**Mobile robot with an arm, for tending benches**

**Who and why**
- The buyer is an integrator who sets the robot up for one customer's plant. It fetches small parts from benches and carries them between stations, which people do on foot today.
- The integrator wants to add its own control gear and change tools.

**What it must do**
- Drive itself, stop at a bench, pick with a six-axis arm, wrist camera and two-finger gripper.
- 4 kg at the tool flange, gripper included. One transfer every two minutes at most; a part is held at full reach for a few seconds.
- Tool flange: ISO 9409-1-50-4-M6.
- Parts up to 45 mm wide, 130 N on each jaw.
- Benches 700 to 900 mm high. Standing 50 mm off, it picks from above up to 400 mm in from the edge.
- Carry a 300 × 300 mm parts tray on top.
- 1.2 m/s between stations; 6 hours on a charge; recharge without hands.

**Limits**
- 800 mm long and 700 mm wide without the arm; 140 kg.
- Must not tip with the arm stretched out any way, standing still.
- Level factory floor with hollows up to 10 mm deep.
- Indoors, 5 to 40 °C. Dust and splashes reach the arm: IP54.
- People share the aisles: ISO 3691-4 and ISO 10218. Stops must not depend on a network.

**Money and making**
- 50 a year. Build cost aim €40,000.
- The maker is a small machine and sheet-metal shop. All tooling together may cost €30,000, and two fitters must finish one robot a week.

**Design reasoning**

**What the arm has to hold**

The hardest case is the arm stretched level with the tool pointing outward. I estimate 9 kg for the upper arm with two joints, 3.3 kg for the forearm, 1.7 and 2.6 kg for the wrist, and 4 kg at the tool. About the shoulder, J2, that makes 9.81 × (9 × 0.21 + 3.3 × 0.70 + 1.7 × 0.84 + 2.6 × 0.87 + 4 × 1.09) = 120 Nm. The elbow bears about 53 Nm and J4 about 11 Nm.

The links are 429 and 411.5 mm, and the wrist adds 106 mm with the tool pointing down. The gripper's tips lie 266 mm below the last wrist centre, so a 900 mm bench puts that centre 321 mm above the shoulder. The arm then still reaches 890 mm from its first axis.

**The tray puts the arm at the rear**

The arm's foot is 182 mm across. In the middle of the deck it would leave about 200 mm in front of it, too little for the tray. I set it 152 mm behind the middle, which frees 350 mm. From the side away from the arm, the farthest pick is 29 + 301 + 50 + 400 = 780 mm from the first axis.

**Staying upright**

Two driven wheels in the middle and four casters turn the robot on the spot. Mecanum wheels would also move it sideways, but need four gearmotors at 3.8 kg each instead of two, and the cost aim rules them out.

With the arm out sideways, the centre of gravity moves (12.25 + 20.6 × 0.029) kg·m / 127 kg = 101 mm off the middle. The casters swivel at 109 mm, and their contact can trail 25 mm inward. Softly sprung drive wheels would let the robot tip. Each swing arm therefore lies on a hard upper stop on a level floor, set so that the tyre carries about 350 N. The wheels stand 205 mm out, and the line from wheel to rear caster then lies about 180 mm out beside the centre of gravity.

A soft spring pushes the wheel up to 14 mm down into hollows. It gives (124 − 66) mm × 0.93 N/mm = 54 N, about 107 N at the tyre through the lever of 238 to 120 mm, and the drive unit's own weight adds to that.

The bracket over each spring carries the upper stop and, beside it, an inductive switch that looks down on a post on the swing arm. Both move together when the stop is set.

Each gearmotor gives 15 Nm, so the pair pushes with 2 × 15 / 0.1 = 300 N. Rolling and a gentle start need about 90 N.

**Six joints from two modules**

J1 to J3 share one module and J4 to J6 a smaller one. Each is a hollow strain-wave unit with its own crossed roller bearing, driven by a frameless motor. The large gear is rated at 67 Nm with a peak of 157 Nm; the small one at 24 and 54 Nm. J1 needs about 63 Nm to bring the stretched arm, about 10 kg·m², to 180°/s in half a second.

J2 is the exception: 120 Nm is over the continuous rating and under the peak. Its motor then gives 120 / (101 × 0.75) = 1.6 Nm, against 1.2 rated and 3.6 peak. A larger gear there would need a third housing, pattern and motor. The brief asks for a few seconds at full reach, so I keep the common module and put longer holds on the brake.

Housings, upper arm and forearm are A356 sand castings with walls from about 4 mm. At 150 housings of each size a year, patterns cost far less than die-casting tools; their quotes aren't in yet. The upper arm's 90 mm waist sees only 120,000 / 22,000 = 5.5 MPa, where even untreated A356 yields at about 80. Links plug into each other by spigots. A dowel clocks each one, and 16 or 8 radial M3 screws hold it, under a rubber band.

**Holding without power**

A spring pushes a bronze pin between the claws of a wheel on the rotor; a solenoid draws it back. A rigid stop at full speed would overload the gear, so the wheel sits in a slip clutch. In the large joints that slips at 0.5 × 250 N × 15.7 mm = 2.0 Nm, about 200 Nm at the joint. That holds the arm, and without any supply it can still be forced round, with about 200 / 0.75 = 270 N at a metre from the joint, since the gear's losses add to it, or 390 N to lift the stretched arm. The 270 Nm that then reach the gear lie only 5 % under the 284 Nm that it bears for a moment, and the lining's friction varies, so each clutch's slip has to be measured and its spring matched. 390 N is much for one person who has to free another; if a trial bears that out, the brake pin needs a release by hand.

**Gripper**

One pinion between two racks moves both fingers equally and in a straight line. The motor's 4 Nm on a 10 mm pitch radius gives 200 N per rack; I expect 130 N at the pad after friction. At 160 N the finger's 16 × 4.5 mm section bends at about 115 MPa, against 276 at which 6061-T6 yields. Each grip is a swing of ±58 MPa about a mean of 58, which lowers the fatigue strength from 97 to about 79. The gripper sits on the standard flange, so the integrator can replace it.

**A folded base and a bolted cabinet**

The chassis is one hat section of 4.76 mm 5052 sheet: floor, sides and lips in a single folded piece. Two 31.75 mm square rails lie on the lips, and the cabinet bolts through to them with four M8. The cabinet is a floor plate, four square columns, a 12.7 mm deck that carries the arm, and 1.52 mm panels. All these pieces are laser cut, bent, rolled or sawn, so they need no tooling. Control gear clips to a DIN rail, where the integrator can change it, and a second rail is left free for its own.

**Covers from two moulds**

Front and rear ends have the same curved shape. One thermoforming mould serves both, and a router trims the 3 mm ABS into bumper, front cover, rear cover, battery door and corners. A second mould, flat with a round rise for the light disc, serves both side covers. Injection moulds for these would take more than the whole tooling budget. Small fittings such as lamp hood, operator panel and joint caps are printed nylon.

**Seeing people and stopping**

A safety scanner looks out through a slot all round the front, with 240° of view. A low laser, two side lasers, a sprung bumper and rear sonars cover part of what it misses. Two stop buttons, front and rear, and the scanner's safety outputs are wired to a safety controller. It drops two contactors in the arm's supply and, by a two-channel loop, the relays of the wheel amplifiers. It lets either the base or the arm move, never both.

**Power and cables**

The battery holds 25.6 V × 72 Ah = 1.84 kWh, and charges through contacts under the base. The arm's harness runs inside, as four loose strands through the hollow joints. Its plugs are 9.2 mm across and pass the smallest bore, 10.3 mm, one after another. A fan of 40 m³/h carries 150 W out of the cabinet for a rise of 11 K.

**Assembly and service**

Joints are built and tested on the bench. The chassis gets casters, drives, electronics and bumper, then the cabinet frame, the control gear and the deck. The arm goes on link by link as the harness is threaded, and the tray's frame after it. The wheel stops are set last, under the full weight. Front, rear and side covers and the battery door hold by magnets. The battery slides out to the rear, once its latch is unscrewed, and meets its socket blind.

**Check against the brief**

The rear scanners, the charging station and the seals for gripper and camera below aren't in the model yet; the points on charging, tipping, IP54, safety standards and cost hold up its release.

- 4 kg: met as a passing load, 120 Nm against a peak of 157. The 37 Nm left speed up the stretched arm at 37 / 10 = 3.7 rad/s², and the controller must hold J2 to that; J1's pace would take 120 + 63 = 183 Nm. Even the farthest pick loads J2 with about 90 Nm, over its continuous 67; the gear's life is to be tested.
- Tool flange and change of tools: met. Four radial screws free the gripper, and four M6 its coupling.
- The integrator's own control gear: met. What is on the first rail can be exchanged, but only about 25 mm of it is free at its end. So a second rail, 250 mm long, lies behind it, clear of the cable riser. Gear 84 mm deep and 110 mm high leaves the air 150 × 46 = 6,900 mm² there, more than the vents' 5,100 mm². Every 14 W that it adds warm the cabinet by 1 K.
- Part width: met, 50 mm open. Grip of 130 N: to be tested, since it rests on the racks' friction.
- Bench reach: met when the robot stands alongside, 780 mm needed and 890 mm there at 900 mm height. Missed with its front to the bench, which would take 152 + 350 + 50 + 400 = 952 mm. To a bench that can only be met head on it must back up: from the first axis to the rear stop button are 206 mm, and 206 + 50 + 400 = 656 mm. Backing up among people waits for the rear scanners.
- Tray: met. The room is about 350 mm deep and 370 mm wide at its narrow end. The shoulder swings 86 mm above the deck, so parts at the tray's rear must stay lower than that. From a bare deck a hard stop can throw the tray off, so it stands in a frame of 12.7 mm plate, 302 mm wide inside, on two M5 screws. The tyres brake at no more than about 0.8 × 700 / 124 = 4.5 m/s². To tip over the edge then, the tray's centre of gravity would have to lie 9.81 × 150 / 4.5 = 327 mm up.
- Speed: met, 774°/s on a 200 mm tyre is 1.35 m/s.
- Six hours: to be tested; the battery allows 307 W on average. Charging without hands: missed so far. The robot has its contacts, and 30 A take about 2.4 hours, but the station on the floor is still to be chosen. Its sprung contacts must meet two pads 42 mm above the floor, and how exactly the robot stops over them has to be worked out.
- Size: met, 708 × 602 mm over stop buttons and scanner guards. Mass: to be weighed. Base, arm, its controller, gripper and cabinet make 62 + 22.6 + 13 + 1 + 25 = 124 kg, the cabinet's share being a guess, and two rear scanners like the front one bring that to about 126 of the 140 allowed.
- Tipping: to be tested. I estimate 55 mm of margin in the worst direction on a level floor, to the rear. With a drive wheel in a hollow, only the casters, 84 mm out at worst, stand firm against the 101 mm sideways, and the stretched arm would tip the robot. So the safety controller lets the arm unfold only when the switches at both upper stops show that the swing arms lie there. A switch stands 1 mm over its post and loses it at 2 mm, which is 1 × 120 / 198 = 0.6 mm of drop at the wheel. It is asked only before the arm unfolds, since the stretched arm may lift the far wheel off its stop. The base must therefore not drive until the arm is folded again, or it could carry the stretched arm into a hollow; how the safety controller learns that the arm is folded has to be worked out. One plain switch on each side can fail unseen; whether that is enough, the risk assessment must show. The switches don't notice a caster in a hollow, so the stretched arm must be tested there too.
- Hollows: met for the drive wheels, 14 mm of drop. How the 75 mm casters roll out of one is to be tested.
- Temperature: to be tested. IP54: missed so far at gripper and camera, otherwise to be tested. The arm has lip seals, bands and foam gaskets. But the racks' slots in the gripper's cover, the ends of the racks' channels, two slots in the camera's shell and a small hole in its face are open; wipers, end covers and plugs for them have to be designed.
- Safety standards: missed toward the rear, otherwise to be tested. A stop button at the rear alone would be 0.7 m away from a person in front, behind the arm, so a second one sits in the front panel. Only sonar looks backward; the risk assessment may ask for more. Two more safety scanners, one at each rear corner, must cover the rear and both sides, where the arm works. One scanner alone would leave a side open, since the battery fills the middle of the rear; the room in the corners, and the cost, have to be worked out. Stops without a network: met.
- Cost, tooling and one robot a week: not costed. Before release, parts and tooling need quotes to set against €40,000 and €30,000, and a first build must be timed. The shared cover moulds, the two joint modules and the tool-free sheet parts serve all three.

design.py (build123d, millimetres) builds the pieces and their assembly, and ends with product, the parts list, where each made piece names the folder of its shop programs. Its other words: bodies: what moves as one, the first standing still; joins: how the copies of a body hold; joints: a tree, each at 0 in the pose drawn; stops: copies that meet at the end of a range; couples: gears, screws, belts and cables; rolls: how it runs on the floor; springs: their two ends; cables: drawn only; order: each copy with the way it comes from, and how far; show: about six seconds of the product at work; along: threaded on before the wire is fixed; yearly: how many are made in a year; spec: the ratings, loads, sizes and flows of such a product; drives: what moves each axis; tools: tool points with their payload. Part 1 of 5:

FILE: design.py
"""Mobile manipulator: a differential-drive base, a control cabinet, a six-axis arm with wrist camera, and a two-finger gripper."""

import math
from functools import cache
from types import SimpleNamespace as Sizes

from build123d import *


X, Y, Z = Vector(1, 0, 0), Vector(0, 1, 0), Vector(0, 0, 1)


def polar(r, angle, z=0):
    return Vector(r * math.cos(math.radians(angle)), r * math.sin(math.radians(angle)), z)


def corners(x, y):
    return [(-x, -y), (x, -y), (x, y), (-x, y)]


# ---------------------------------------------------------------- arm: axes and pose
ARM_X, ARM_Y = 29, 152  # the first axis on the deck
SHOULDER_H, UPPER_ARM_L, FOREARM_L, FOREARM_OFFSET, FLANGE_L = 145, 429, 411.5, 130, 113
ELBOW_ANGLE, TOOL_TILT = 85, 42  # the forearm from upright, the tool from plumb
RUN_GAP, FIT, GLUE_GAP, PRESS, LEAD_IN = 0.5, 0.05, 0.08, 0.05, 0.5  # between links; off a pilot; in a bonded seat; interference; chamfer

# Joint modules. Z is the joint's axis, the output points to -Z, the branch to +X.
RIM_SLOPE = 27.5  # the cap's seam falls away from the branch
LARGE = Sizes(
    barrel_d=118, wall=4, front=-69, top=79, rim=31, blend=5, cap_edge=7, cap_circle=100, cap_angles=(45, 135, 225, 315),
    branch_d=114, shoulder=66, collar_d=111, collar_end=76.5, band_d=115.5,
    socket_d=103, socket_floor=61, neck_d=97, spigot_bore=89, radial_at=71, radial_n=16, radial_l=10,
    gear_d=110, gear_face=-62, gear_ring=-57, gear_back=-34, gear_circle=102, screw=4, gear_screw_l=40,  # strain-wave unit, size 25
    out_d=86, out_circle=77, out_pilot=66, out_screw_l=16, web=8, wave_d=62.5, wave_l=14, seal_d=100, seal_l=5,
    flange_t=6, ledge_t=12, sleeve_d=88, stator_d=76, stator_l=36, magnet_d=42, plate=19, plate_t=5, plate_screw=3,
    bearing=(25, 37, 7), race_d=28.8, seat_d=28.5, shaft_bore=20, keeper_d=56, nose_seal=(24, 32, 4), lead_r=27, phase_d=2, wire_d=2.8,
    tube_d=19.05, tube_wall=2.4, tube_bearing=(17, 26, 5), tube_race=19.9, brake_d=42, claws=4, hub_d=28, clip=(26.6, 1.5, 1.6), clutch_n=250)
SMALL = Sizes(
    barrel_d=88, wall=4, front=-46, top=60, rim=23.5, blend=3, cap_edge=6, cap_circle=70, cap_angles=(60, 180, 300),
    branch_d=84, shoulder=50, collar_d=81.5, collar_end=59.5, band_d=85.5,
    socket_d=74, socket_floor=46, neck_d=68, spigot_bore=64, radial_at=54.5, radial_n=8, radial_l=8,
    gear_d=80, gear_face=-41, gear_ring=-37, gear_back=-19, gear_circle=74, screw=3, gear_screw_l=30,  # strain-wave unit, size 17
    out_d=62, out_circle=54, out_pilot=45, out_screw_l=14, web=7, wave_d=42, wave_l=12, seal_d=72, seal_l=4,
    flange_t=4, ledge_t=10, sleeve_d=64, stator_d=54, stator_l=18, magnet_d=30, plate=11, plate_t=4, plate_screw=2.5,
    bearing=(17, 26, 5), race_d=19.9, seat_d=19.7, shaft_bore=13.5, keeper_d=39, nose_seal=(16, 22, 3), lead_r=21, phase_d=1.6, wire_d=2,
    tube_d=12.7, tube_wall=1.2, tube_bearing=(12, 21, 5), tube_race=14.9, brake_d=32, claws=3, hub_d=20, clip=(19, 1.2, 1.3), clutch_n=125)
GEAR_RATIO, CASE_SCREWS, OUTPUT_SCREWS, PILOT_L, SINK = 100, 12, 16, 2, 0.1  # radial screw heads lie SINK under the collar
RADIAL_SCREW, DOWEL_D, DOWEL_L, DOWEL_IN, DOWEL_SLOT, CLOSE_FIT = 3, 3, 8, 3.5, 5.5, 0.02  # a collar's dowel and its slot, from the collar's end; off the rotor's pilots
PLATE_ANGLES, SPACER_ANGLES, BRAKE_ANGLE, SPACER_R = (30, 150, 225, 330), (60, 180, 300), 120, 24.5  # the end plate fits one way only
BRAKE_BLOCK, BRAKE_SCREW_Y, SOLENOID_D, SOLENOID_L, PIN_D, PIN_L, CLAW_T, CLAW_L, CLAW_W, CLAW_R = (20, 22.23, 12.7), 8, 11, 15, 4, 12, 2.28, 3.5, 6, 1
PLUNGER_D, PLUNGER_L, PIN_STROKE, PIN_SEAT, LEAD_HOLE, LINING_T, CLUTCH_SPRING_H = 5, 9, 3, 4, 10, 1, 1.2
BOARD_D, BOARD_HOLE, BOARD_T, READER_H, BOARD_GAP, RING_T, RING_HUB, KEEPER_T = 60, 14, 1.6, 20, 6, 3, 5, 1.52
BRIDGE_X, BRIDGE_Y, BRIDGE_W, BRIDGE_FOOT, BRIDGE_ARM, BRIDGE_SCREWS, GAP_PAD_T = (15, 31, 36, 50), 11.5, 9.53, 6, 4.2, (40, 46.5), 1
CAP_WALL, CAP_BOSS_D, CAP_WELL, CAP_SEAT, GASKET_T, GASKET_GAP, NOTCH = 2.5, 8.4, 6.2, 6, 3, 2, 12.7
CREASE_UP, CREASE_W, RELIEF = 10, 1, 0.4  # the line above a cap's seam; the depth of such lines and recesses
POWER_SOCKET, BUS_SOCKET, MOTOR_SOCKET, BRAKE_SOCKET, HEADER = (4.5, 8, 8), (4.5, 7, 8), (4, 9, 4), (4, 5, 4), (4, 9, BOARD_GAP)  # on the drive board
SOCKET_AT = {"edge": polar(12.5, 0), "centre": polar(17, 180), "motor": polar(24, 0), "brake": polar(22, BRAKE_ANGLE), "encoder": polar(24, 240)}
POWER_Y, BUS_Y = -4.2, 3.8  # the two sockets of a pair, side by side
for j in LARGE, SMALL:
    j.span = j.collar_end + RUN_GAP - j.front  # from this joint's branch axis to the next barrel's axis
    j.spigot_end, j.ledge = j.socket_floor - j.span, j.gear_back + j.flange_t
    j.stator = j.gear_back + j.bearing[2] + 3
    j.plate_top, j.rear_bearing = j.plate + j.plate_t, j.plate - PILOT_L
    j.brake = j.rear_bearing + j.bearing[2]
    j.pin, j.rings, j.reader = j.plate_top + BRAKE_BLOCK[2] / 2, j.plate_top + READER_H - RING_T - 1, j.plate_top + READER_H
    j.board = j.reader + BOARD_T + BOARD_GAP
    j.plate_circle, j.keeper_circle, j.plate_d = (j.sleeve_d + j.stator_d) / 2, j.keeper_d - 2 * j.plate_screw - 0.5, j.barrel_d - 2 * j.wall - 2
    j.wave, j.block_r, j.claw_root = j.gear_face + 5, j.brake_d / 2 + 1, j.brake_d - 2 * CLAW_L
    j.star, j.hub_top = j.pin - CLAW_T / 2, j.rings - 1
    j.clip_z, j.hub_floor, j.hub_pilot = j.star - CLUTCH_SPRING_H - j.clip[1], j.hub_top - j.tube_bearing[2], j.tube_bearing[1] + 3
    j.tube_seat, j.tube_top = j.gear_face + PILOT_L - j.nose_seal[2], j.rings + RING_T + RING_HUB
    j.ring_hub, j.output_ring_d, j.motor_ring_d = (j.tube_bearing[0] + more for more in (6, 13, 21))
    j.way_r = (j.sleeve_d + j.barrel_d - 2 * j.wall) / 4 + 0.5  # the harness runs between sleeve and barrel

FOOT_D, FOOT_TOP_D, FOOT_RIM, FOOT_BORE, FOOT_CIRCLE, FOOT_SEAT, FOOT_RECESS, FOOT_DOWEL_R = 182, 116, 3, 116, 150, 12, 25, 82
FOOT_DOWEL_D, FOOT_DOWEL_DEEP, ISO_DOWEL_DEEP, SLOT_PLAY = 6, 9, 7, 1  # a dowel that only clocks has play along its slot
UPPER_WAIST, FOREARM_WAIST, FOREARM_ROOT, FOREARM_BEND, ELBOW_INSIDE = 90, 67, 82, 64, 7  # the forearm's bend ends FOREARM_BEND from the elbow's axis

# Tool end, along the last axis from the wrist's centre; the camera lies toward -X.
TOOL_D, TOOL_BORE, TOOL_END, LIGHT_SEAT, LIGHT_L, FLANGE_D, FLANGE_T, FLANGE_CIRCLE = 86, 62, -98, 80, 6, 84, 8, 71
ISO_FACE, ISO_CIRCLE, ISO_RECESS, ISO_DOWEL, WAY_D = 63, 50, 31.5, 6, 12  # ISO 9409-1-50-4-M6
CAMERA_X, CAMERA_BODY, CAMERA_TOP, CAMERA_L, LENS_D, CAMERA_FACE, SHELL_T, CARRIER_W, CARRIER_END = -70, 29, -88, 40, 19, -154, 2.5, 25.4, -114
CAMERA_ROWS = [(SMALL.front - RUN_GAP, 88, 41, 33), (-95, 90, 41, 33), (CAMERA_FACE + SHELL_T, 90, 36, 29)]  # z, reach, half width at the root and in front
CAMERA_ROOT, CAMERA_CORNER, CARRIER_SCREWS, CAMERA_SCREWS, CAMERA_WAY = 22, 17, (-64.5, -82.5), (-97, -109), -73.5
SHELL_SLOT, SHELL_SLOT_AT, FACE_NOTCH, FACE_NOTCH_AT = (9, 2.5), (24, -58), (10, 5), (-43, 24)
JACK_D, FREE_D, FREE_Z, CONTACT_Z = 6, 12, -74, -4.5  # the camera's socket; the release button; the spring pins' tips, from the flange's face

# Gripper, from the flange's face toward the fingers, which travel along X.
GRIP_D, NECK_D, COUPLING_T, GRIP_SPIGOT, GRIP_SPIGOT_L, NECK, GUIDE_Z, GUIDE_T, COVER_T = 75, 48, 12, 66, 10, (26, 44, 60, 76), 84, 14, 3.04
NECK_BLEND, CRANK_BLEND = 9, 5
GRIP_MOTOR_D, GRIP_MOTOR_L, GRIP_SHAFT, GRIP_MOTOR_CIRCLE, KEY_W, KEY_TOP = 32, 76, 6, 26, 2, 4
MODULE, TEETH, BACKLASH, RACK_H, RACK_X, RACK_BACK, RIB_X, RIB_Y, RACK_PLAY = 1, 20, 0.08, 7.9, (-7.9, 29.8), 19, (8, 29), (11.5, 17.5), 0.1
STROKE, FINGER_W, FINGER_T, FINGER_ROOT, FINGER_FOOT, FINGER_CRANK, FINGER_TIP, PAD_T, COVER_SCREW = 25, 16, 4.5, 31, 8, (116, 128), 153, 1, (16, 27)
RACK_Z, COVER_Z = GUIDE_Z + GUIDE_T - RACK_H - RACK_PLAY, GUIDE_Z + GUIDE_T
RACK_FLOOR, FINGER_FOOT_Y = RACK_Z - RACK_PLAY, (9, 20)
FINGER_Z, FINGER_SCREWS = COVER_Z + COVER_T + RUN_GAP, [(x, sum(RIB_Y) / 2) for x in (13, 24)]

# ---------------------------------------------------------------- base: the front is -Y
SKIRT, BASE_H, SLOT_LOW, SLOT_HIGH, SKIN_T, SKIN_X, SIDE_X, SEAM = 42, 383, 180, 226, 3, 239, 243, 5
SKIN_ROWS = [(0, 331, 176), (110, 345, 231), (205, 349.5, 247), (310, 345, 229), (425, 330, 178)]  # height; how far out the middle lies, and the seam with the side cover
NOTCH_W, NOTCH_TOP, NOTCH_R = 246, 78, 28
DOOR_W, DOOR_TOP, DOOR_GAP, SONAR_W, SONAR_Z, SONAR_H, SONAR_D, SONAR_X = 290, 324, 2, 230, 348, 28, 16, (-92, -62, 62, 92)
DISC_Y, DISC_Z, DISC_D, RIM_D, RIM_HOLE, RIM_RISE, GLOW_T, DISC_T, LED_D, TAB_END, BACKING_D = 10, 198, 196, 286, 208, 7, 6.35, 3, 170, -104, 304
WIDEST, SKIN_TOP = SKIN_ROWS[2][0], BASE_H - 0.3
CORNER_SCREWS = [(263, WIDEST + z) for z in (-12, 12)]
RIB_W, RIB_H, RIB_BACK, RIB_MAGNETS, RIB_WELLS, DOOR_RIB_Z = 220, 12, -294, [(-70, -311), (70, -311)], (1.8, 6.6), (195, 225)
POST_D, MAGNET_D, MAGNET_T, STRIKE_T, POST_SPOTS = 25.4, 20, 5, 1.52, [(y, z) for y in (-160, 162) for z in (131, 300)]

FLOOR, CHASSIS_X, CHASSIS_T, CHASSIS_LIP, BAR, TOP_T = 100, 152, 4.76, 198, 31.75, 3.04
FLOOR_TOP, RAIL_TOP = FLOOR + CHASSIS_T, BASE_H - TOP_T
RAIL_Z, RAIL_Y, RAIL_HALF, RAIL_SCREW_X, TOP_SCREW_X, PAYLOAD_BOLT_X = RAIL_TOP - BAR, (-189, 189), 232, 182, 60, 150
SIDES_Y, FLOOR_Y, MOTOR_WINDOW, KEEL, LINER_NOTCH = (-212, 274), (-312, 328), (-40, 60, 155), 11, (-112, 165, 238)
WHEEL_D, WHEEL_W, WHEEL_X, WHEEL_Y, HUB_CIRCLE, HUB_D, HUB_WEB = 200, 50, 205, 10, 36, 50, 8
BEAD_D, BEAD_W, RIM_OD, RIM_BORE, RIM_PILOT, RIM_RING_T, RIM_CIRCLE = 100, 34, 116, 70, 75, 3.04, 88  # 4 inch split rim
AXLE_Z, PIVOT, STOP_ARM, WHEEL_DROP, STOP_HOLE, SPRING_Y, TAIL_TOP = WHEEL_D / 2, (-110, 135), 45, 14, 22, 128, 118
SWING_X, SWING_T, BUSH_D, PIVOT_D, GEARBOX_D, GEARBOX_PILOT, GEARBOX_CIRCLE, GEARMOTOR_L = CHASSIS_X + 6, 19.05, 24, 20, 84, 56, 70, 142
SPRING_D, SPRING_WIRE, SPRING_L, SPRING_FREE, SEAT_T, PEG_D, ANGLE_LEG, ANGLE_T, ANGLE_L, ANGLE_SET = 28, 2, 66, 124, 3, 8, 38.1, 4.76, 104, 2
SPRING_X, ANGLE_Z, HUB_X = SWING_X + SWING_T / 2, TAIL_TOP + SPRING_L + 2 * SEAT_T, SWING_X + SWING_T + 4
BUFFER_L, BUFFER_TIP, PIVOT_FOOT, PIVOT_FOOT_T, WASHER = SPRING_L / 2 - 0.01, 13, 44, 4, (30, 10.5, 2.5)
SWING = math.degrees(math.asin(WHEEL_DROP / (WHEEL_Y - PIVOT[0])))
FLAG_Y, FLAG_L, SENSE_Z = SPRING_Y - 40, 55, TAIL_TOP + 55 + 4 + 1  # the post on each swing arm, and the tip of the switch 1 over its screw
CASTER_D, CASTER_W, CASTER_X, CASTER_Y, TRAIL = 75, 30, 109, (-229, 235), 25
BATTERY_W, BATTERY_Y, BATTERY_H, TRAY_T, LATCH_W, HANDLE_Z, LATCH_SCREWS = 190, (72, 300), 213, 3.04, 130, 265, [(-45, 319), (45, 319)]
TRAY_SCREWS, CONTACT_SCREWS = [(x, y) for x in (-70, 70) for y in (100, 270)], [(-32, 170), (32, 170)]
DOCK_AT, DOCK_BODY, DOCK_NOSE, DOCK_W, DOCK_FOOT, DOCK_SCREW_X, DOCK_EAR = (-20, 200), (28, 30, 16), (24, 18, 14), 56, (44, 52), 21, 5  # the battery's socket
SHELF_Z, SHELF_Y, SHELF_RIVETS, CORE, CORE_Y, CORE_SCREWS = 158, (-106, 71.5), [(y, 184) for y in (-85, -20, 45)], (250, 120, 120), -30, corners(100, 67)
SCANNER_Y, SCANNER_BODY, SCANNER_Z, SCANNER_CONE, SCANNER_PLATE_T = -253, (102, 96, 103), 233, (89, 66), 4.76
LINER_Z, LINER_T, LINER_H, WALL_T, WALL, LINER_POSTS = FLOOR_TOP + 65, 2.28, 55, 1.52, [(-234, -97), (-55, -200), (55, -200), (234, -97)], [(-120, -148), (-35, -186), (35, -186), (120, -148)]
CEILING_Z, WALL_TABS = LINER_Z + LINER_T + LINER_H, 24
BUMPER_TOP_T, BUMPER_TRAVEL, GUIDE_X, SWITCH_X, GUIDE_HALF, ROD_D, BUMPER_WELL, BRACKET_T = 6.35, 3.25, 55, 28, 90, 8, 14, 3.04
GUIDE_Y, ROD_Z, ROD_L, ROD_HEAD, STOP_ROD_L, ROD_SLOT = FLOOR_Y[0] + BAR / 2, FLOOR_TOP + BAR / 2, 100, 13, 16, (ROD_D + 1.2, ROD_D + 0.1)
STEADY, STEADY_SLOT, STEADY_SCREW_X = (34, 15.875, 25.4), (ROD_D + 6, ROD_D + 0.2), 12  # the rods' rear guides
STEADY_Y = FLOOR_Y[0] - BUMPER_TRAVEL + ROD_L - STEADY[1] / 2
RETURN_D, RETURN_WIRE, RETURN_FREE, RETURN_COILS, SPRING_COILS = 12, 1.5, 19, 5, 10
LOW_LASER_Y, LOW_LASER_D, LOW_LASER_Z = -284, 68, (40, 48, 68)

# ---------------------------------------------------------------- cabinet
DECK_Z, DECK_T, CABINET_X, CABINET_Y, CORNER, SIDE_END, PANEL_T, PANEL_Z, PANEL_GAP = 700, 12.7, 238, 330, (186, 291), 205, 1.52, 384, 0.8
CABINET_FLOOR_T, STIFFENER, STIFFENER_X, PANEL_SCREW_Z = 6.35, 15.875, 103, (430, 637)
ROSE_D, ROSE_T, ROSE_FLOOR = 28, 4, 1.2  # round the side panels' upper screws
ARC_R = (CORNER[0] ** 2 + (CABINET_Y - CORNER[1]) ** 2) / 2 / (CABINET_Y - CORNER[1])
INSIDE_Z, UNDER_DECK, COLUMN_X = BASE_H + CABINET_FLOOR_T, DECK_Z - DECK_T, CABINET_X - PANEL_T - BAR / 2
BUTTON, BUTTON_D, SPARE_HOLE_X = (195, 142), 27, 104
SIDE_LASER_Z, MOUNT, MOUNT_L, SIDE_LASER, SIDE_HEAD_D, GUARD_X, GUARD_T, SCALLOP = 659, 72, 22, 56, 42, 301, 3.04, (276, 16, 8)  # the scallop's place, radius and depth
LAMP_Z, LAMP_W, LAMP_H, LAMP_OUT, LAMP_LENS, LAMP_LENS_Z = 421, 44, 49, 17, 18, 432
OPERATOR_Z, OPERATOR, OPERATOR_OUT, DISPLAY, VENT_Z, FAN_AT = 615, (212, 100), 5, (-44, 84, 60), (430, 510), (0, -250)
STOP_AT, RESET_AT, POWER_AT, RELEASE_AT, DISPLAY_SCREWS = (28, 20), (28, -22), (70, 20), (70, -22), corners(30, 35)
CONTROLLER, CONTROLLER_Y, CONTROLLER_SCREWS, DIN_Y, DIN_HALF, RISER = (380, 230, 210), -45, corners(160, 124), 134, 204, (-115, 232)
CONTROL_GEAR = {"End clamp": ((-198, 175), 9, 40), "Control fuse": ((-184,), 18, 70), "Fuse holder": ((-158,), 27, 75), "Contactor": ((-118, -70), 45, 95), "Converter": ((-22,), 40, 110), "Safety controller": ((28,), 50, 110), "PLC": ((92,), 66, 90), "Router": ((150,), 40, 100)}  # places on the rail, width, height
GEAR_DEPTH, DIN_H, RISER_D, ANTENNA_Z = 84, 7.5, 44, 540
FAN_W, FAN_H, FAN_BORE, FAN_PITCH, FAN_GUARD_T = 80, 25, 76, 71.5, 1
SPARE_RAIL, SPARE_HALF = (50, 235), 125  # for the integrator's own control gear
PARTS_TRAY, PARTS_Y, PARTS_PLAY, PARTS_EDGE, PARTS_EAR = 300, -118, 2, 8, (236, 24)  # the parts tray's frame on the deck

# ---------------------------------------------------------------- sketches and features that many pieces share
PITCH = {2.5: 0.45, 3: 0.5, 4: 0.7, 5: 0.8, 6: 1, 8: 1.25, 10: 1.5}
CLEAR = {2.5: 2.9, 3: 3.4, 4: 4.5, 5: 5.5, 6: 6.6, 8: 9, 10: 11}
HEAD = {2.5: 4.5, 3: 5.5, 4: 7, 5: 8.5, 6: 10, 8: 13, 10: 16}
SUNK_HEAD, FLUSH = 2.24, 0.05  # ISO 10642: the head is 2.24 d across, and lies just under the face
UP = (Align.CENTER, Align.CENTER, Align.MIN)


def around(n, start=0):
    return [start + 360 * k / n for k in range(n)]


def facing(at, way):
    """The place at a point, with its Z along way."""
    return Location(Plane(origin=Vector(at), z_dir=Vector(way)))


def chamfered(points):
    """A turned outline (diameter, z) or (diameter, z, chamfer), as (radius, z) with the chamfers cut."""
    plain, out = [Vector(p[0] / 2, p[1]) for p in points], []
    for k, p in enumerate(points):
        ends = (plain[k - 1], plain[(k + 1) % len(plain)])
        out += [plain[k] + (e - plain[k]).normalized() * p[2] for e in ends] if len(p) > 2 else [plain[k]]
    return [(p.X, p.Y) for p in out]


def turned(points):
    """The body of revolution about Z of a turned outline."""
    with BuildPart() as body:
        with BuildSketch(Plane.XZ):
            Polygon(*chamfered(points), align=None)
        revolve(axis=Axis.Z)
    return body.part


def ring(outside, inside, low, high):
    return turned([(inside, low), (outside, low), (outside, high), (inside, high)])


def block(x, y, z):
    """A box between two values on each axis."""
    return Solid.make_box(x[1] - x[0], y[1] - y[0], z[1] - z[0], Plane(origin=(x[0], y[0], z[0])))


def hole(at, way, d, depth, **more):
    """A drilled hole from a point along way. more: thread, pitch, sink (the countersink's diameter), ream, flat, blind."""
    return Sizes(**{"at": Vector(at), "way": Vector(way).normalized(), "d": d, "depth": depth, "thread": 0, "pitch": 0, "sink": 0, "ream": False, "flat": False, "blind": False, "above": 0.3, **more})


def tapped(at, way, d, depth, blind=False, pitch=None):
    """A tapped hole; a blind one is drilled 3 pitches deeper than its thread."""
    return hole(at, way, d, depth, thread=d, pitch=pitch or PITCH[d], blind=blind)


def drilled(holes):
    """The room that these holes take."""
    tools = []
    for h in holes:
        core = round(h.d - h.pitch, 1) if h.thread and h.blind else h.d
        end = h.depth + (3 * h.pitch if core < h.d else 0)
        mouth = [(h.sink + 2 * h.above, -h.above), (h.d, (h.sink - h.d) / 2)] if h.sink else [(h.d, -h.above)]
        run_out = [(core, h.depth), (core, end)] if core < h.d else []
        point = 0.3 * core if h.blind and not h.flat else 0
        tools.append(turned([(0, -h.above), *mouth, (h.d, h.depth), *run_out, (0, end + point)]).moved(facing(h.at, h.way)))
    return tools


def threads(holes):
    """The tapped ones among these holes, as the product lists them."""
    return [{"male": False, "d": h.thread, "pitch": h.pitch, "from": list(h.at), "to": list(h.at + h.way * h.depth)} for h in holes if h.thread]


def on_circle(d, z, angles):
    return [polar(d / 2, a, z) for a in angles]


def standing(spots, z):
    return [Vector(x, y, z) for x, y in spots]


def clear(at, way, d, depth):
    return hole(at, way, CLEAR[d], depth)


def sunk(at, way, d, depth):
    return hole(at, way, CLEAR[d], depth, sink=SUNK_HEAD * d + 2 * FLUSH)


def counterbored(at, way, d, depth, well):
    return [hole(at, way, HEAD[d] + 0.8, well, flat=True, blind=True), clear(at, way, d, depth)]


def with_holes(body, holes):
    with BuildPart() as part:
        add(body)
        add(drilled(holes), mode=Mode.SUBTRACT)
    return part.part


def fold_line(points, radius):
    """The middle line of a bent sheet: its straights (start, end) and the bends (centre, angle) between them."""
    points, straights, bends = [Vector(*p) for p in points], [], []
    start = points[0]
    for a, b, c in zip(points, points[1:], points[2:]):
        u, v = (b - a).normalized(), (c - b).normalized()
        angle = math.atan2(u.cross(v).Z, u.dot(v))
        leg = radius * math.tan(abs(angle) / 2)
        straights.append((start, b - u * leg))
        bends.append((b - u * leg + Z.cross(u) * math.copysign(radius, angle), math.degrees(angle)))
        start = b + v * leg
    return straights + [(start, points[-1])], bends


def folded(fold):
    """Bent sheet. fold: its plane, the middle line's corners, thickness t, inner radius r, and its span across the plane."""
    straights, bends = fold_line(fold.points, fold.r + fold.t / 2)
    with BuildPart() as sheet:
        with BuildSketch(fold.plane.offset(fold.span[0])):
            with BuildLine():
                rails = [[[p + Z.cross((b - a).normalized()) * side * fold.t / 2 for p in (a, b)] for a, b in straights] for side in (1, -1)]
                for rail in rails:
                    for a, b in rail:
                        Line(a, b)
                    for (_, a), (b, _), (centre, _) in zip(rail, rail[1:], bends):
                        ThreePointArc(a, centre + ((a + b) / 2 - centre).normalized() * (a - centre).length, b)
                Line(rails[0][0][0], rails[1][0][0])
                Line(rails[0][-1][1], rails[1][-1][1])
            make_face()
        extrude(amount=fold.span[1] - fold.span[0], dir=fold.plane.z_dir)
    return sheet.part


# ---------------------------------------------------------------- standard parts
def socketed(outline, key, top, depth):
    with BuildPart() as screw:
        add(turned(outline))
        with BuildSketch(Plane.XY.offset(top)):
            RegularPolygon(key / 2, 6, major_radius=False)
        extrude(amount=-depth, mode=Mode.SUBTRACT)
    return screw.part


def make_cap_screw(d, length):
    return socketed([(0, -length), (d, -length, 0.1 * d), (d, 0), (HEAD[d], 0), (HEAD[d], d, 0.1 * d), (0, d)], round(1.6 * d) / 2, d, 0.55 * d)


def make_button_screw(d, length):
    return socketed([(0, -length), (d, -length, 0.1 * d), (d, 0), (1.9 * d, 0), (1.9 * d, 0.08 * d), (1.7 * d, 0.22 * d), (1.3 * d, 0.42 * d), (0.8 * d, 0.55 * d), (0, 0.55 * d)], round(1.2 * d) / 2, 0.55 * d, 0.33 * d)


def make_sunk_screw(d, length):
    return socketed([(0, -length), (d, -length, 0.1 * d), (d, -(SUNK_HEAD - 1) * d / 2), (SUNK_HEAD * d, 0), (0, 0)], round(1.2 * d) / 2, 0, 0.4 * d)


def make_tapping_screw(d, length):
    return turned([(0, -length), (d, -length, 0.3 * d), (d, 0), (1.9 * d, 0), (1.9 * d, 0.75 * d, 0.3 * d), (0, 0.75 * d)])


def make_nut(d, across, height):
    with BuildPart() as nut:
        with BuildSketch():
            RegularPolygon(across / 2, 6, major_radius=False)
            Circle(d / 2, mode=Mode.SUBTRACT)
        extrude(amount=height)
    return nut.part


def make_lock_nut(d, across, hexagon, height):
    with BuildPart() as nut:
        add(make_nut(d, across, hexagon))
        add(turned([(d, hexagon), (0.94 * across, hexagon), (0.8 * across, height), (d, height)]))
    return nut.part


def make_spacer(d, across, length, stud):
    """Hexagon spacer, male below and female above."""
    with BuildPart() as spacer:
        with BuildSketch():
            RegularPolygon(across / 2, 6, major_radius=False)
        extrude(amount=length)
        add(ring(d, 0, -stud, 0))
        add(ring(d, 0, length - min(2.5 * d, length - 0.8), length), mode=Mode.SUBTRACT)
    return spacer.part


def spacer_threads(d, length, stud):
    return [{"male": True, "d": d, "pitch": PITCH[d], "from": [0, 0, 0], "to": [0, 0, -stud]}, *threads([tapped(Z * length, -Z, d, min(2.5 * d, length - 0.8))])]


def make_rivet(d, grip):
    return turned([(0, 0.5 * d), (1.5 * d, 0.5 * d, 0.3 * d), (1.5 * d, 0), (d, 0), (d, -grip), (1.5 * d, -grip), (1.5 * d, -grip - 0.5 * d, 0.3 * d), (0, -grip - 0.5 * d)])


def make_dowel(d, length):
    return turned([(0, 0), (d, 0, 0.1 * d), (d, length, 0.1 * d), (0, length)])


def make_box(size, edge=1.0):
    """A plain cased unit that stands on z = 0."""
    with BuildPart() as unit:
        with BuildSketch():
            RectangleRounded(size[0], size[1], edge)
        extrude(amount=size[2])
    return unit.part


# ---------------------------------------------------------------- arm: housings and links
ALONG_BRANCH = Location(Plane.YZ)  # Z of a turned outline along the branch


def rim_plane(j, lift=0):
    slope = math.radians(RIM_SLOPE)
    return Plane(origin=(0, 0, j.rim), x_dir=(math.cos(slope), 0, math.sin(slope)), z_dir=(-math.sin(slope), 0, math.cos(slope))).offset(lift)


def radial_ways(j):
    return [polar(1, a) for a in around(j.radial_n, 180 / j.radial_n)]


def turned_by(frame, way):
    return (frame * Pos(way)).position - frame.position


def inward(place, way, d, z):
    """A point on a diameter of this place, and the way from there to its axis."""
    return (place * Pos(way * (d / 2) + Z * z)).position, turned_by(place, -way)


def collar_holes(j, place):
    """Countersunk holes round a collar. place: the collar's axis as Z, measured from the barrel's axis."""
    # At the 200 Nm where a large brake slips, a screw bears 490 N: 100 MPa in its core, 40 MPa on the casting.
    return [hole(*inward(place, w, j.collar_d, j.radial_at), CLEAR[RADIAL_SCREW], (j.collar_d - j.socket_d) / 2 + 1, sink=SUNK_HEAD * RADIAL_SCREW + 2 * SINK, above=0.02) for w in radial_ways(j)]


def spigot_holes(j, place):
    """Threads and dowel hole of the spigot that sits in the collar at this place."""
    wall = (j.socket_d - j.spigot_bore) / 2 + 0.5
    return [tapped(*inward(place, w, j.socket_d, j.radial_at), RADIAL_SCREW, wall) for w in radial_ways(j)] + [hole(*inward(place, X, j.socket_d, j.collar_end - DOWEL_IN), DOWEL_D, wall, ream=True)]


def dowel_slot(j):
    """Open to the collar's end; the spigot's dowel slides into it and clocks the link."""
    half = (DOWEL_D + FIT) / 2
    return block((j.socket_d / 2 - 1, j.collar_d / 2 + 1), (-half, half), (j.collar_end - DOWEL_SLOT, j.collar_end + 1))


def collar_cuts(j, place):
    """What is machined off a cast branch: the band's seat outside, the socket for the next spigot inside, and the dowel's slot."""
    seat = ring(j.branch_d + 6, j.collar_d, j.shoulder, j.collar_end + 9)
    socket = turned([(0, j.socket_floor), (j.socket_d, j.socket_floor), (j.socket_d, j.collar_end - LEAD_IN), (j.socket_d + 2 * LEAD_IN, j.collar_end), (j.collar_d + 1, j.collar_end), (j.collar_d + 1, j.collar_end + 9), (0, j.collar_end + 9)])
    return [cut.moved(place) for cut in (seat, socket, dowel_slot(j))]


@cache
def housing_skin(large, stock=0):
    """Barrel and branch, blended, before the rim is slanted."""
    j = LARGE if large else SMALL
    with BuildPart() as skin:
        with Locations(Location((0, 0, j.front - stock), (0, 0, 180))):
            Cylinder(j.barrel_d / 2, j.top - j.front + stock, align=UP)
        with Locations(ALONG_BRANCH):
            Cylinder(j.branch_d / 2, j.collar_end + stock, align=UP)
        fillet([e for e in skin.edges() if e.geom_type not in (GeomType.LINE, GeomType.CIRCLE)], j.blend)
    return skin.part


def housing_room(j, prints=1):
    """The cored room: barrel, ledge and branch, with stock on the seats."""
    bore, seat, ledge_bore, ledge_top = j.barrel_d - 2 * j.wall, j.gear_d - 4, j.sleeve_d - 2, j.ledge + j.ledge_t
    with BuildPart() as room:
        branch_bore, neck = j.branch_d - 2 * j.wall - 1, j.socket_floor - 3.5
        add(turned([(0, 0), (branch_bore, 0), (branch_bore, neck - 3), (j.neck_d, neck), (j.neck_d, j.collar_end + prints), (0, j.collar_end + prints)]).moved(ALONG_BRANCH))
        add(ring(j.barrel_d - 1, 0, j.front, ledge_top + 1), mode=Mode.SUBTRACT)
        add(turned([(0, j.front - prints), (seat, j.front - prints), (seat, j.ledge - 3, 2), (ledge_bore, j.ledge - 2), (ledge_bore, ledge_top), (bore, ledge_top + 2, 1.5), (bore, j.top + prints), (0, j.top + prints)]).rotate(Axis.Z, 180))
    return room.part


def gear_angles():
    return around(CASE_SCREWS, 180 / CASE_SCREWS)


def sleeve_dowel(j):
    """Where the dowel stands that turns the motor's cable notch to the branch."""
    return polar(j.gear_circle / 2, 180, j.ledge)


def housing_holes(j):
    return (collar_holes(j, ALONG_BRANCH) + [tapped(p, Z, j.screw, j.ledge_t + 2) for p in on_circle(j.gear_circle, j.ledge, gear_angles())]
            + [hole(sleeve_dowel(j), Z, DOWEL_D + 0.3, DOWEL_L / 2 + 1, blind=True, flat=True)])


def make_housing(j):
    """Sand-cast T: the gear sits in the barrel, the link before or after it in the branch."""
    with BuildPart() as part:
        add(housing_skin(j is LARGE))
        split(bisect_by=rim_plane(j), keep=Keep.BOTTOM)
        add(housing_room(j), mode=Mode.SUBTRACT)
        seat = [(0, j.front), (j.gear_d + 2 * LEAD_IN, j.front), (j.gear_d, j.front + LEAD_IN), (j.gear_d, j.ledge), (j.sleeve_d + 2, j.ledge), (j.sleeve_d + 2, j.ledge + j.ledge_t + 1.5), (0, j.ledge + j.ledge_t + 1.5)]
        add([turned(seat), *collar_cuts(j, ALONG_BRANCH)], mode=Mode.SUBTRACT)
        add(drilled(housing_holes(j)), mode=Mode.SUBTRACT)
    return part.part


def waisted(low, waist, high, start, end):
    """A body of revolution that narrows on an arc between two ends."""
    with BuildPart() as body:
        with BuildSketch(Plane.XZ):
            with BuildLine():
                ThreePointArc((low / 2, start), (waist / 2, (start + end) / 2), (high / 2, end))
                Polyline((high / 2, end), (0, end), (0, start), (low / 2, start))
            make_face()
        revolve(axis=Axis.Z)
    return body.part


def link_end(j, stock=0):
    """The spigot of a link, pointing to -Z from its shoulder at z = 0."""
    length = j.collar_end + RUN_GAP - j.socket_floor
    return turned([(0, 0), (j.socket_d - FIT + 2 * stock, 0), (j.socket_d - FIT + 2 * stock, -length - stock, LEAD_IN), (0, -length - stock)])


def link_mouth(j, bore, prints=1):
    """The cored way through a link's spigot, which widens to the tube's bore."""
    length = j.collar_end + RUN_GAP - j.socket_floor
    return turned([(0, -length - prints), (j.spigot_bore, -length - prints), (j.spigot_bore, 3), (bore, 14), (0, 14)])


TUBE_HALF = UPPER_ARM_L / 2 - LARGE.collar_end - RUN_GAP
TUBE_ENDS = [Pos(0, 0, -TUBE_HALF), Pos(0, 0, TUBE_HALF) * Rot(180, 0, 0)]
TUBE_COLLARS = [end * Pos(0, 0, TUBE_HALF - UPPER_ARM_L / 2) * Rot(0, 0, 90) for end in TUBE_ENDS]


def upper_arm_skin(stock=0):
    with BuildPart() as skin:
        add(waisted(LARGE.branch_d, UPPER_WAIST, LARGE.branch_d, -TUBE_HALF, TUBE_HALF))
        add([link_end(LARGE, stock).moved(end) for end in TUBE_ENDS])
    return skin.part


def upper_arm_room(prints=1):
    bore = LARGE.branch_d - 2 * LARGE.wall - 5
    with BuildPart() as room:
        add(waisted(bore, UPPER_WAIST - 2 * LARGE.wall, bore, 14 - TUBE_HALF, TUBE_HALF - 14))
        add([link_mouth(LARGE, bore, prints).moved(end) for end in TUBE_ENDS])
    return room.part


def upper_arm_holes():
    return [h for end in TUBE_COLLARS for h in spigot_holes(LARGE, end)]


def make_upper_arm():
    with BuildPart() as part:
        add(upper_arm_skin())
        add(upper_arm_room(), mode=Mode.SUBTRACT)
        add(drilled(upper_arm_holes()), mode=Mode.SUBTRACT)
    return part.part


# The forearm runs along Z from the elbow's axis, which is X; its collar points to -X.
ELBOW_COLLAR = Pos(LARGE.span - FOREARM_OFFSET, 0, 0) * Rot(0, 0, 180) * ALONG_BRANCH
ELBOW_X = -FOREARM_ROOT / 2 - ELBOW_INSIDE  # where the bend begins
FOREARM_END = FOREARM_L - SMALL.collar_end - RUN_GAP
WRIST_END = Pos(0, 0, FOREARM_END) * Rot(180, 0, 0)
WRIST_COLLAR = WRIST_END * Pos(0, 0, FOREARM_END - FOREARM_L) * Rot(0, 0, -90)


def elbow_bend(inset=0):
    """The bend from the large collar into the forearm, lofted through ellipses that fan about its inside corner."""
    sections, big = [], LARGE.branch_d / 2
    for angle in range(0, 91, 15):
        s, c = math.sin(math.radians(angle)), math.cos(math.radians(angle))
        inner = Vector(ELBOW_X + ELBOW_INSIDE * s, 0, FOREARM_BEND - (FOREARM_BEND - big) * c)
        outer = Vector(ELBOW_X + (ELBOW_INSIDE + FOREARM_ROOT) * s, 0, FOREARM_BEND - (FOREARM_BEND + big) * c)
        across = (outer - inner).normalized()
        plane = Plane(origin=(inner + outer) / 2, x_dir=across, z_dir=across.cross(Y))
        width = big * c * c + FOREARM_ROOT / 2 * s * s
        sections.append(Wire([Edge.make_ellipse(max((outer - inner).length / 2, width) - inset, width - inset, plane)]))
    return Solid.make_loft(sections)


def forearm_skin(stock=0):
    with BuildPart() as skin:
        add(elbow_bend())
        add(ring(LARGE.branch_d, 0, LARGE.span - FOREARM_OFFSET - ELBOW_X, LARGE.collar_end + stock).moved(ELBOW_COLLAR))
        add(waisted(FOREARM_ROOT, FOREARM_WAIST, SMALL.branch_d, FOREARM_BEND, FOREARM_END))
        add(link_end(SMALL, stock).moved(WRIST_END))
    return skin.part


def forearm_room(prints=1):
    wall, start, neck = LARGE.wall, LARGE.span - FOREARM_OFFSET - ELBOW_X, LARGE.socket_floor - 3
    bore = SMALL.branch_d - 2 * wall - 4
    with BuildPart() as room:
        add(elbow_bend(wall + 0.5))
        add(turned([(LARGE.neck_d - 2, neck), (LARGE.branch_d, neck - 3), (LARGE.branch_d, start + 1), (LARGE.neck_d - 2, start + 1)]).moved(ELBOW_COLLAR), mode=Mode.SUBTRACT)  # the socket's floor
        add(ring(LARGE.neck_d, 0, neck - 3, LARGE.collar_end + prints).moved(ELBOW_COLLAR))
        add(waisted(FOREARM_ROOT - 2 * wall - 1, FOREARM_WAIST - 2 * wall, bore, FOREARM_BEND, FOREARM_END - 14))
        add(link_mouth(SMALL, bore, prints).moved(WRIST_END))
    return room.part


def forearm_holes():
    return collar_holes(LARGE, ELBOW_COLLAR) + spigot_holes(SMALL, WRIST_COLLAR)


def make_forearm():
    with BuildPart() as part:
        add(forearm_skin())
        add(forearm_room(), mode=Mode.SUBTRACT)
        add(collar_cuts(LARGE, ELBOW_COLLAR), mode=Mode.SUBTRACT)
        add(drilled(forearm_holes()), mode=Mode.SUBTRACT)
    return part.part


def output_face(j):
    """The end of an output that meets the gear, from the seal's land inward: pilot, and the seats of the rotor's seal and of the output tube."""
    top, seal, seat = j.gear_face + PILOT_L, j.nose_seal[1], j.tube_bearing[0]
    return [(j.seal_d, j.gear_face, LEAD_IN), (j.out_pilot - FIT, j.gear_face), (j.out_pilot - FIT, top, LEAD_IN), (seal, top, LEAD_IN),
            (seal, j.tube_seat), (seat, j.tube_seat), (seat, j.gear_face - j.web, LEAD_IN), (j.spigot_bore, j.gear_face - j.web)]


def output_holes(j):
    return [clear(p, Z, j.screw, j.web) for p in on_circle(j.out_circle, j.gear_face - j.web, around(OUTPUT_SCREWS))]


def foot_outline():
    j, floor, top = LARGE, -SHOULDER_H, LARGE.front - RUN_GAP
    return [(FOOT_BORE, floor, 1), (FOOT_D, floor, LEAD_IN), (FOOT_D, floor + FOOT_RIM), (FOOT_TOP_D, top), (j.seal_d, top), *output_face(j), (j.spigot_bore, top - 8), (FOOT_BORE, floor + 40)]


def foot_holes():
    bolts = [clear(p, -Z, 10, FOOT_SEAT) for p in on_circle(FOOT_CIRCLE, FOOT_SEAT - SHOULDER_H, around(4, 45))]
    return bolts + [hole((FOOT_DOWEL_R, 0, -SHOULDER_H), Z, FOOT_DOWEL_D, FOOT_DOWEL_DEEP, ream=True, blind=True)] + output_holes(LARGE)


def make_foot():
    """The cone on the deck; it is the first joint's output flange."""
    with BuildPart() as part:
        add(turned(foot_outline()))
        with BuildSketch(Plane.XY.offset(FOOT_SEAT - SHOULDER_H)):
            with PolarLocations(FOOT_CIRCLE / 2 + FOOT_RECESS, 4, 45):
                SlotCenterToCenter(2 * FOOT_RECESS, FOOT_RECESS)
        extrude(amount=SHOULDER_H, mode=Mode.SUBTRACT)
        add(drilled(foot_holes()), mode=Mode.SUBTRACT)
        with BuildSketch(Plane.XY.offset(-SHOULDER_H)):  # the second dowel's slot points at the first
            with Locations((-FOOT_DOWEL_R, 0)):
                SlotCenterToCenter(SLOT_PLAY, FOOT_DOWEL_D + FIT)
        extrude(amount=FOOT_DOWEL_DEEP, mode=Mode.SUBTRACT)
    return part.part


def make_cap(j):
    """Slanted cap, with deep wells for its screws into the motor's end plate."""
    with BuildPart() as inside:
        Cylinder(j.barrel_d / 2 - CAP_WALL, 2 * (j.top - CAP_WALL))
        fillet(inside.edges().group_by(Axis.Z)[-1], j.cap_edge - CAP_WALL)
    with BuildPart() as crease:
        add(ring(j.barrel_d + 2, j.barrel_d - 2 * RELIEF, 0, j.top))
        split(bisect_by=rim_plane(j, CREASE_UP), keep=Keep.TOP)
        split(bisect_by=rim_plane(j, CREASE_UP + CREASE_W), keep=Keep.BOTTOM)
    with BuildPart() as part:
        Cylinder(j.barrel_d / 2, 2 * j.top)
        fillet(part.edges().group_by(Axis.Z)[-1], j.cap_edge)
        add(inside.part, mode=Mode.SUBTRACT)
        split(bisect_by=rim_plane(j, GASKET_GAP), keep=Keep.TOP)
        add(crease.part, mode=Mode.SUBTRACT)
        if j is LARGE:
            add(ring(j.cap_circle - 2 * CAP_BOSS_D, 0, j.top - RELIEF, j.top + 1), mode=Mode.SUBTRACT)
        for spot in on_circle(j.cap_circle, 0, j.cap_angles):
            add(ring(CAP_BOSS_D, 0, j.plate_top, j.top - 1).moved(Pos(spot)))
            add(turned([(0, j.plate), (CLEAR[3], j.plate), (CLEAR[3], j.plate_top + CAP_SEAT), (CAP_WELL, j.plate_top + CAP_SEAT), (CAP_WELL, j.top + 1), (0, j.top + 1)]).moved(Pos(spot)), mode=Mode.SUBTRACT)
    return part.part


def make_gasket(j):
    """Closed-cell foam, squeezed by a third between rim and cap."""
    slope = math.radians(RIM_SLOPE)
    with BuildPart() as part:
        with BuildSketch(), Locations((GASKET_GAP / 2 * math.tan(slope), 0)):
            for r, mode in (j.barrel_d / 2 - 0.5, Mode.ADD), (j.barrel_d / 2 - j.wall + 0.2, Mode.SUBTRACT):
                Ellipse(r / math.cos(slope), r, mode=mode)
        extrude(amount=GASKET_T)
    return part.part


def make_band(j):
    """The rubber band over a collar's screws and the joint's gap; its bore is 2 % under the collar, and stretches onto it."""
    return ring(j.band_d, round(0.978 * j.collar_d, 1), j.shoulder + 0.1, j.collar_end + 0.2)


def gear_case_holes(j):
    return [clear(p, Z, j.screw, j.gear_back - j.gear_ring) for p in on_circle(j.gear_circle, j.gear_ring, gear_angles())]


def roller_track(j, play):
    middle = (j.gear_ring + j.gear_back - 4) / 2
    return [(j.out_d + play, middle - 3), (j.out_d + 6 + play, middle), (j.out_d + play, middle + 3)]


def make_gear_case(j):
    """The crossed roller bearing's outer ring with the hat-shaped flexspline; the recess in its back centres the motor."""
    cup = j.wave_d + 0.2
    outline = [(j.gear_d - FIT, j.gear_back, LEAD_IN), (j.gear_d - FIT, j.gear_ring, LEAD_IN), (j.out_d + 0.1, j.gear_ring), *roller_track(j, 0.1), (j.out_d + 0.1, j.gear_back - 4),
               (j.out_pilot - 0.4, j.gear_back - 4), (j.out_pilot - 0.4, j.wave), (cup, j.wave), (cup, j.gear_back - PILOT_L), (j.out_d, j.gear_back - PILOT_L), (j.out_d, j.gear_back, 0.3)]
    return with_holes(turned(outline), gear_case_holes(j))


def gear_output_holes(j):
    return [tapped(p, Z, j.screw, 10) for p in on_circle(j.out_circle, j.gear_face, around(OUTPUT_SCREWS))]


def make_gear_output(j):
    """The rigid ring on the crossed roller bearing's inner ring."""
    return with_holes(turned([(j.out_pilot, j.gear_face), (j.out_d, j.gear_face, LEAD_IN), *roller_track(j, 0), (j.out_d, j.gear_back - 4.5), (j.out_pilot, j.gear_back - 4.5)]), gear_output_holes(j))


def make_wave_generator(j):
    bore = j.bearing[0] - 1
    return turned([(bore, j.wave), (j.wave_d, j.wave), (j.wave_d, j.wave + j.wave_l), (j.race_d, j.wave + j.wave_l), (j.race_d, j.gear_back), (bore, j.gear_back, LEAD_IN)])


def make_seal(j):
    return turned([(j.gear_d + 0.3, j.front), (j.gear_d + 0.3, j.front + j.seal_l), (j.gear_d - 2, j.front + j.seal_l), (j.gear_d - 2, j.front + 1.2), (j.seal_d + 3, j.front + 1.2),
                   (j.seal_d + 2, j.front + j.seal_l - 0.5), (j.seal_d - 0.3, j.front + j.seal_l - 1), (j.seal_d + 1, j.front)])


def make_nose_seal(j):
    """Runs on the rotor's nose, and keeps the gear's grease out of the hollow shaft."""
    bore, outside, wide = j.nose_seal
    low, high = j.tube_seat, j.tube_seat + wide
    return turned([(outside + 0.3, low), (outside + 0.3, high), (outside - 2, high), (outside - 2, low + 1), (bore + 2.4, low + 1), (bore + 1.5, high - 0.3), (bore - 0.4, high - 0.8), (bore + 1, low)])


def sleeve_outline(j):
    """Its spigot and the front bearing's seat are turned in one chucking; the flange stands clear of the housing's bore."""
    bore, spigot, tip, flange = j.stator_d + GLUE_GAP, j.out_d - CLOSE_FIT, j.gear_back - PILOT_L + 0.2, j.gear_d - 0.6
    return [(j.bearing[1], j.gear_back, 0.3), (j.out_d - 10, j.gear_back), (j.out_d - 10, tip), (spigot, tip, 0.3), (spigot, j.gear_back), (flange, j.gear_back, LEAD_IN), (flange, j.ledge, LEAD_IN),
            (j.sleeve_d, j.ledge), (j.sleeve_d, j.plate, LEAD_IN), (bore, j.plate, LEAD_IN), (bore, j.stator), (j.stator_d - 4, j.stator), (j.stator_d - 4, j.stator - 2),
            (j.bearing[1] - 2.5, j.stator - 2), (j.bearing[1] - 2.5, j.stator - 3), (j.bearing[1], j.stator - 3)]


def sleeve_holes(j):
    return ([clear(p, Z, j.screw, j.flange_t) for p in on_circle(j.gear_circle, j.gear_back, gear_angles())] + [hole(sleeve_dowel(j) - Z * j.flange_t, Z, DOWEL_D, j.flange_t, ream=True)]
            + [tapped(p, Z, j.plate_screw, j.stator - 2 - j.gear_back) for p in on_circle(j.keeper_circle, j.gear_back, around(3))]
            + [tapped(p, -Z, j.plate_screw, 7.5, blind=True) for p in on_circle(j.plate_circle, j.plate, PLATE_ANGLES)])


def make_sleeve(j):
    return with_holes(turned(sleeve_outline(j)), sleeve_holes(j))


def make_keeper(j):
    """The plate that holds the front bearing's outer ring against the sleeve's shoulder."""
    with BuildPart() as part:
        with BuildSketch():
            Circle(j.keeper_d / 2 + 0.8)
            Circle(j.bearing[1] / 2 - 1.5, mode=Mode.SUBTRACT)
            with PolarLocations(j.keeper_circle / 2, 3):
                Circle(CLEAR[j.plate_screw] / 2, mode=Mode.SUBTRACT)
        extrude(amount=KEEPER_T)
    return part.part


def make_stator(j):
    return turned([(j.magnet_d + 1, j.stator), (j.stator_d, j.stator, LEAD_IN), (j.stator_d, j.stator + j.stator_l), (j.magnet_d + 1, j.stator + j.stator_l)])


def make_magnet_ring(j):
    return ring(j.magnet_d, j.seat_d + GLUE_GAP, j.stator, j.stator + j.stator_l)


def shaft_seats(j):
    """The ground seats (diameter, from, to): the seal's land, wave generator, both bearings (k5) and brake hub."""
    d = j.bearing[0]
    return [(j.nose_seal[0] - FIT, j.tube_seat + RUN_GAP, j.wave), (d - 1 + PRESS, j.wave, j.gear_back), (d + 0.01, j.gear_back, j.stator - 3),
            (d + 0.01, j.rear_bearing, j.brake), (d - 1 + PRESS, j.brake, j.hub_floor - RUN_GAP)]


def shaft_outline(j, stock=0):
    nose, wave, front, rear, brake = [(d + 2 * stock, a, b) for d, a, b in shaft_seats(j)]
    land = [(wave[0], nose[1], LEAD_IN + 1.5 * stock)] if stock else [(nose[0], nose[1], LEAD_IN), (nose[0], nose[2]), (wave[0], wave[1])]  # its small step is only ground
    return [(j.shaft_bore, nose[1]), *land, (wave[0], wave[2]), (front[0], wave[2] + 0.5), (front[0], front[2]),
            (j.seat_d, front[2]), (j.seat_d, j.stator - 2), (j.seat_d + 2.4, j.stator - 2), (j.seat_d + 2.4, j.stator), (j.seat_d, j.stator), (j.seat_d, rear[1], 0.3),
            (rear[0], rear[1]), (rear[0], rear[2] - 0.5), (brake[0], rear[2]), (brake[0], brake[2], LEAD_IN), (j.shaft_bore, brake[2])]


def make_shaft(j):
    return turned(shaft_outline(j))

def ball_track(size, race):
    """The balls are drawn as a ridge on the inner ring. Every bearing is the 2RS kind, whose seals aren't drawn"""
    width = size[2]
    return [(race, width), (race, width / 2 + 0.6), (race + 1.2, width / 2), (race, width / 2 - 0.6), (race, 0)]


def make_inner_ring(size, race):
    return turned([(size[0], 0), (size[0], size[2]), *ball_track(size, race)])


def make_outer_ring(size, race):
    return turned([(size[1], 0, 0.3), (size[1], size[2], 0.3), *ball_track(size, race + 0.06)])


def make_wave_spring(j):
    """Drawn flat, and 0.2 into the bearing that it presses."""
    return ring(j.bearing[1] - 0.6, j.bearing[1] - 4.5, j.brake - 0.2, j.brake + 1)


def end_plate_outline(j):
    seat, pilot, top = j.bearing[1], j.stator_d + GLUE_GAP - CLOSE_FIT, j.brake + 2.2
    return [(seat, j.rear_bearing, LEAD_IN), (pilot, j.rear_bearing, LEAD_IN), (pilot, j.plate), (j.plate_d, j.plate, LEAD_IN), (j.plate_d, j.plate_top, LEAD_IN),
            (seat + 4.5, j.plate_top), (seat + 4.5, top, 0.3), (seat - 4, top), (seat - 4, j.brake + 1), (seat, j.brake + 1)]


def brake_place(j):
    """The brake block's inner end, with X outward."""
    return Rot(0, 0, BRAKE_ANGLE) * Pos(j.block_r, 0, j.plate_top)


def end_plate_holes(j):
    thick = j.plate_t + PILOT_L
    return ([clear(p, -Z, j.plate_screw, j.plate_t) for p in on_circle(j.plate_circle, j.plate_top, PLATE_ANGLES)]
            + [tapped(p, -Z, 3, j.plate_t) for p in on_circle(j.cap_circle, j.plate_top, j.cap_angles)]
            + [tapped(p, -Z, 2.5, thick) for p in on_circle(2 * SPACER_R, j.plate_top, SPACER_ANGLES)]
            + [tapped((brake_place(j) * Pos(5, y)).position, -Z, 2.5, thick) for y in (-BRAKE_SCREW_Y, BRAKE_SCREW_Y)]
            + [tapped((x, y, j.plate_top), -Z, 3, j.plate_t) for x in BRIDGE_SCREWS for y in (-BRIDGE_Y, BRIDGE_Y) if j is LARGE]
            + [hole((j.lead_r, 0, j.plate_top), -Z, LEAD_HOLE, thick)])  # passes the motor's plug


def make_end_plate(j):
    with BuildPart() as part:
        add(turned(end_plate_outline(j)))
        with BuildSketch(Plane.XY.offset(j.plate)):
            with Locations((j.sleeve_d / 2 + NOTCH, 0)):
                SlotOverall(2 * NOTCH, NOTCH)
        extrude(amount=j.plate_t, mode=Mode.SUBTRACT)
        add(drilled(end_plate_holes(j)), mode=Mode.SUBTRACT)
    return part.part


def brake_hub_outline(j):
    bore, seat, flange, shoulder = j.bearing[0] - 1, j.tube_bearing[1] + 2 * CLOSE_FIT, j.star + CLAW_T + LINING_T, j.hub_top - PILOT_L
    return [(bore, j.brake, 0.3), (j.hub_d, j.brake, 0.3), (j.hub_d, flange), (j.claw_root, flange), (j.claw_root, shoulder), (j.hub_pilot, shoulder), (j.hub_pilot, j.hub_top, 0.3),
            (seat, j.hub_top, 0.3), (seat, j.hub_floor), (bore, j.hub_floor)]


def make_brake_hub(j):
    """Pressed on the rotor. It carries the slip clutch, centres the motor's encoder ring, and holds the output tube's bearing."""
    with BuildPart() as part:
        add(turned(brake_hub_outline(j)))
        add(ring(j.hub_d + 1, j.clip[0], j.clip_z, j.clip_z + j.clip[2]), mode=Mode.SUBTRACT)  # DIN 471 groove
    return part.part


def make_brake_wheel(j):
    """The brake's pin drops into the gaps between its claws; then the hub slips in it until the joint stands."""
    # Lining (0.35) and spring (0.15) slip at 2.0 and 0.7 Nm: 200 and 70 Nm at the joint, over its load and under the gear's momentary 284 and 108.
    with BuildPart() as part:
        with BuildSketch(Plane.XY.offset(j.star)) as star:
            with PolarLocations(0, j.claws, BRAKE_ANGLE + 180 / j.claws):
                Polygon((0, 0), (j.brake_d, -CLAW_W), (j.brake_d, CLAW_W), align=None)  # radial flanks
            Circle(j.claw_root / 2 + 0.2)
            Circle(j.brake_d / 2, mode=Mode.INTERSECT)
            fillet(star.vertices().group_by(lambda v: round(math.hypot(v.X, v.Y), 1))[0], CLAW_R)
            Circle(j.hub_d / 2 + 0.1, mode=Mode.SUBTRACT)
        extrude(amount=CLAW_T)
    return part.part


def make_lining(j):
    return ring(j.claw_root - 0.4, j.hub_d + 0.2, j.star + CLAW_T, j.star + CLAW_T + LINING_T)


def make_clutch_spring(j):
    """Drawn flat, and 0.2 into the brake wheel that it presses."""
    return ring(j.claw_root - 1, j.hub_d + 0.3, j.star - CLUTCH_SPRING_H, j.star + 0.2)


def make_circlip(j):
    with BuildPart() as part:
        with BuildSketch(Plane.XY.offset(j.clip_z)):
            Circle(j.claw_root / 2 - 0.5)
            Circle(j.clip[0] / 2, mode=Mode.SUBTRACT)
            Rectangle(j.claw_root, 2.5, align=(Align.MIN, Align.CENTER), mode=Mode.SUBTRACT)
        extrude(amount=j.clip[1])
    return part.part


def brake_block_holes():
    length, _, high = BRAKE_BLOCK
    return [hole((length, 0, high / 2), -X, SOLENOID_D + 0.1, SOLENOID_L, flat=True, blind=True), hole((0, 0, high / 2), X, PIN_D, length - SOLENOID_L, ream=True),
            hole((SOLENOID_L, 0, high), -Z, 2.5, high / 2 - 1), *(clear((5, y, high), -Z, 2.5, high) for y in (-BRAKE_SCREW_Y, BRAKE_SCREW_Y))]


def make_brake_block():
    """Its guide hole takes the claws' side load off the solenoid."""
    length, wide, high = BRAKE_BLOCK
    return with_holes(block((0, length), (-wide / 2, wide / 2), (0, high)), brake_block_holes())


def make_solenoid():
    bore, depth = PLUNGER_D + FIT, PIN_STROKE + PLUNGER_L
    return turned([(bore, 0), (SOLENOID_D, 0), (SOLENOID_D, SOLENOID_L), (0, SOLENOID_L), (0, depth), (bore, depth)])


def make_plunger():
    """Drawn pulled in: without current the solenoid's spring pushes it, and the pin, into the claws."""
    return turned([(PIN_D, 0), (PLUNGER_D, 0), (PLUNGER_D, PLUNGER_L), (0, PLUNGER_L), (0, PIN_SEAT), (PIN_D, PIN_SEAT)])


def brake_pin_outline():
    return [(0, 0), (PIN_D - 0.04, 0, 0.3), (PIN_D - 0.04, PIN_L, 0.3), (0, PIN_L)]


def make_brake_pin():
    return turned(brake_pin_outline())
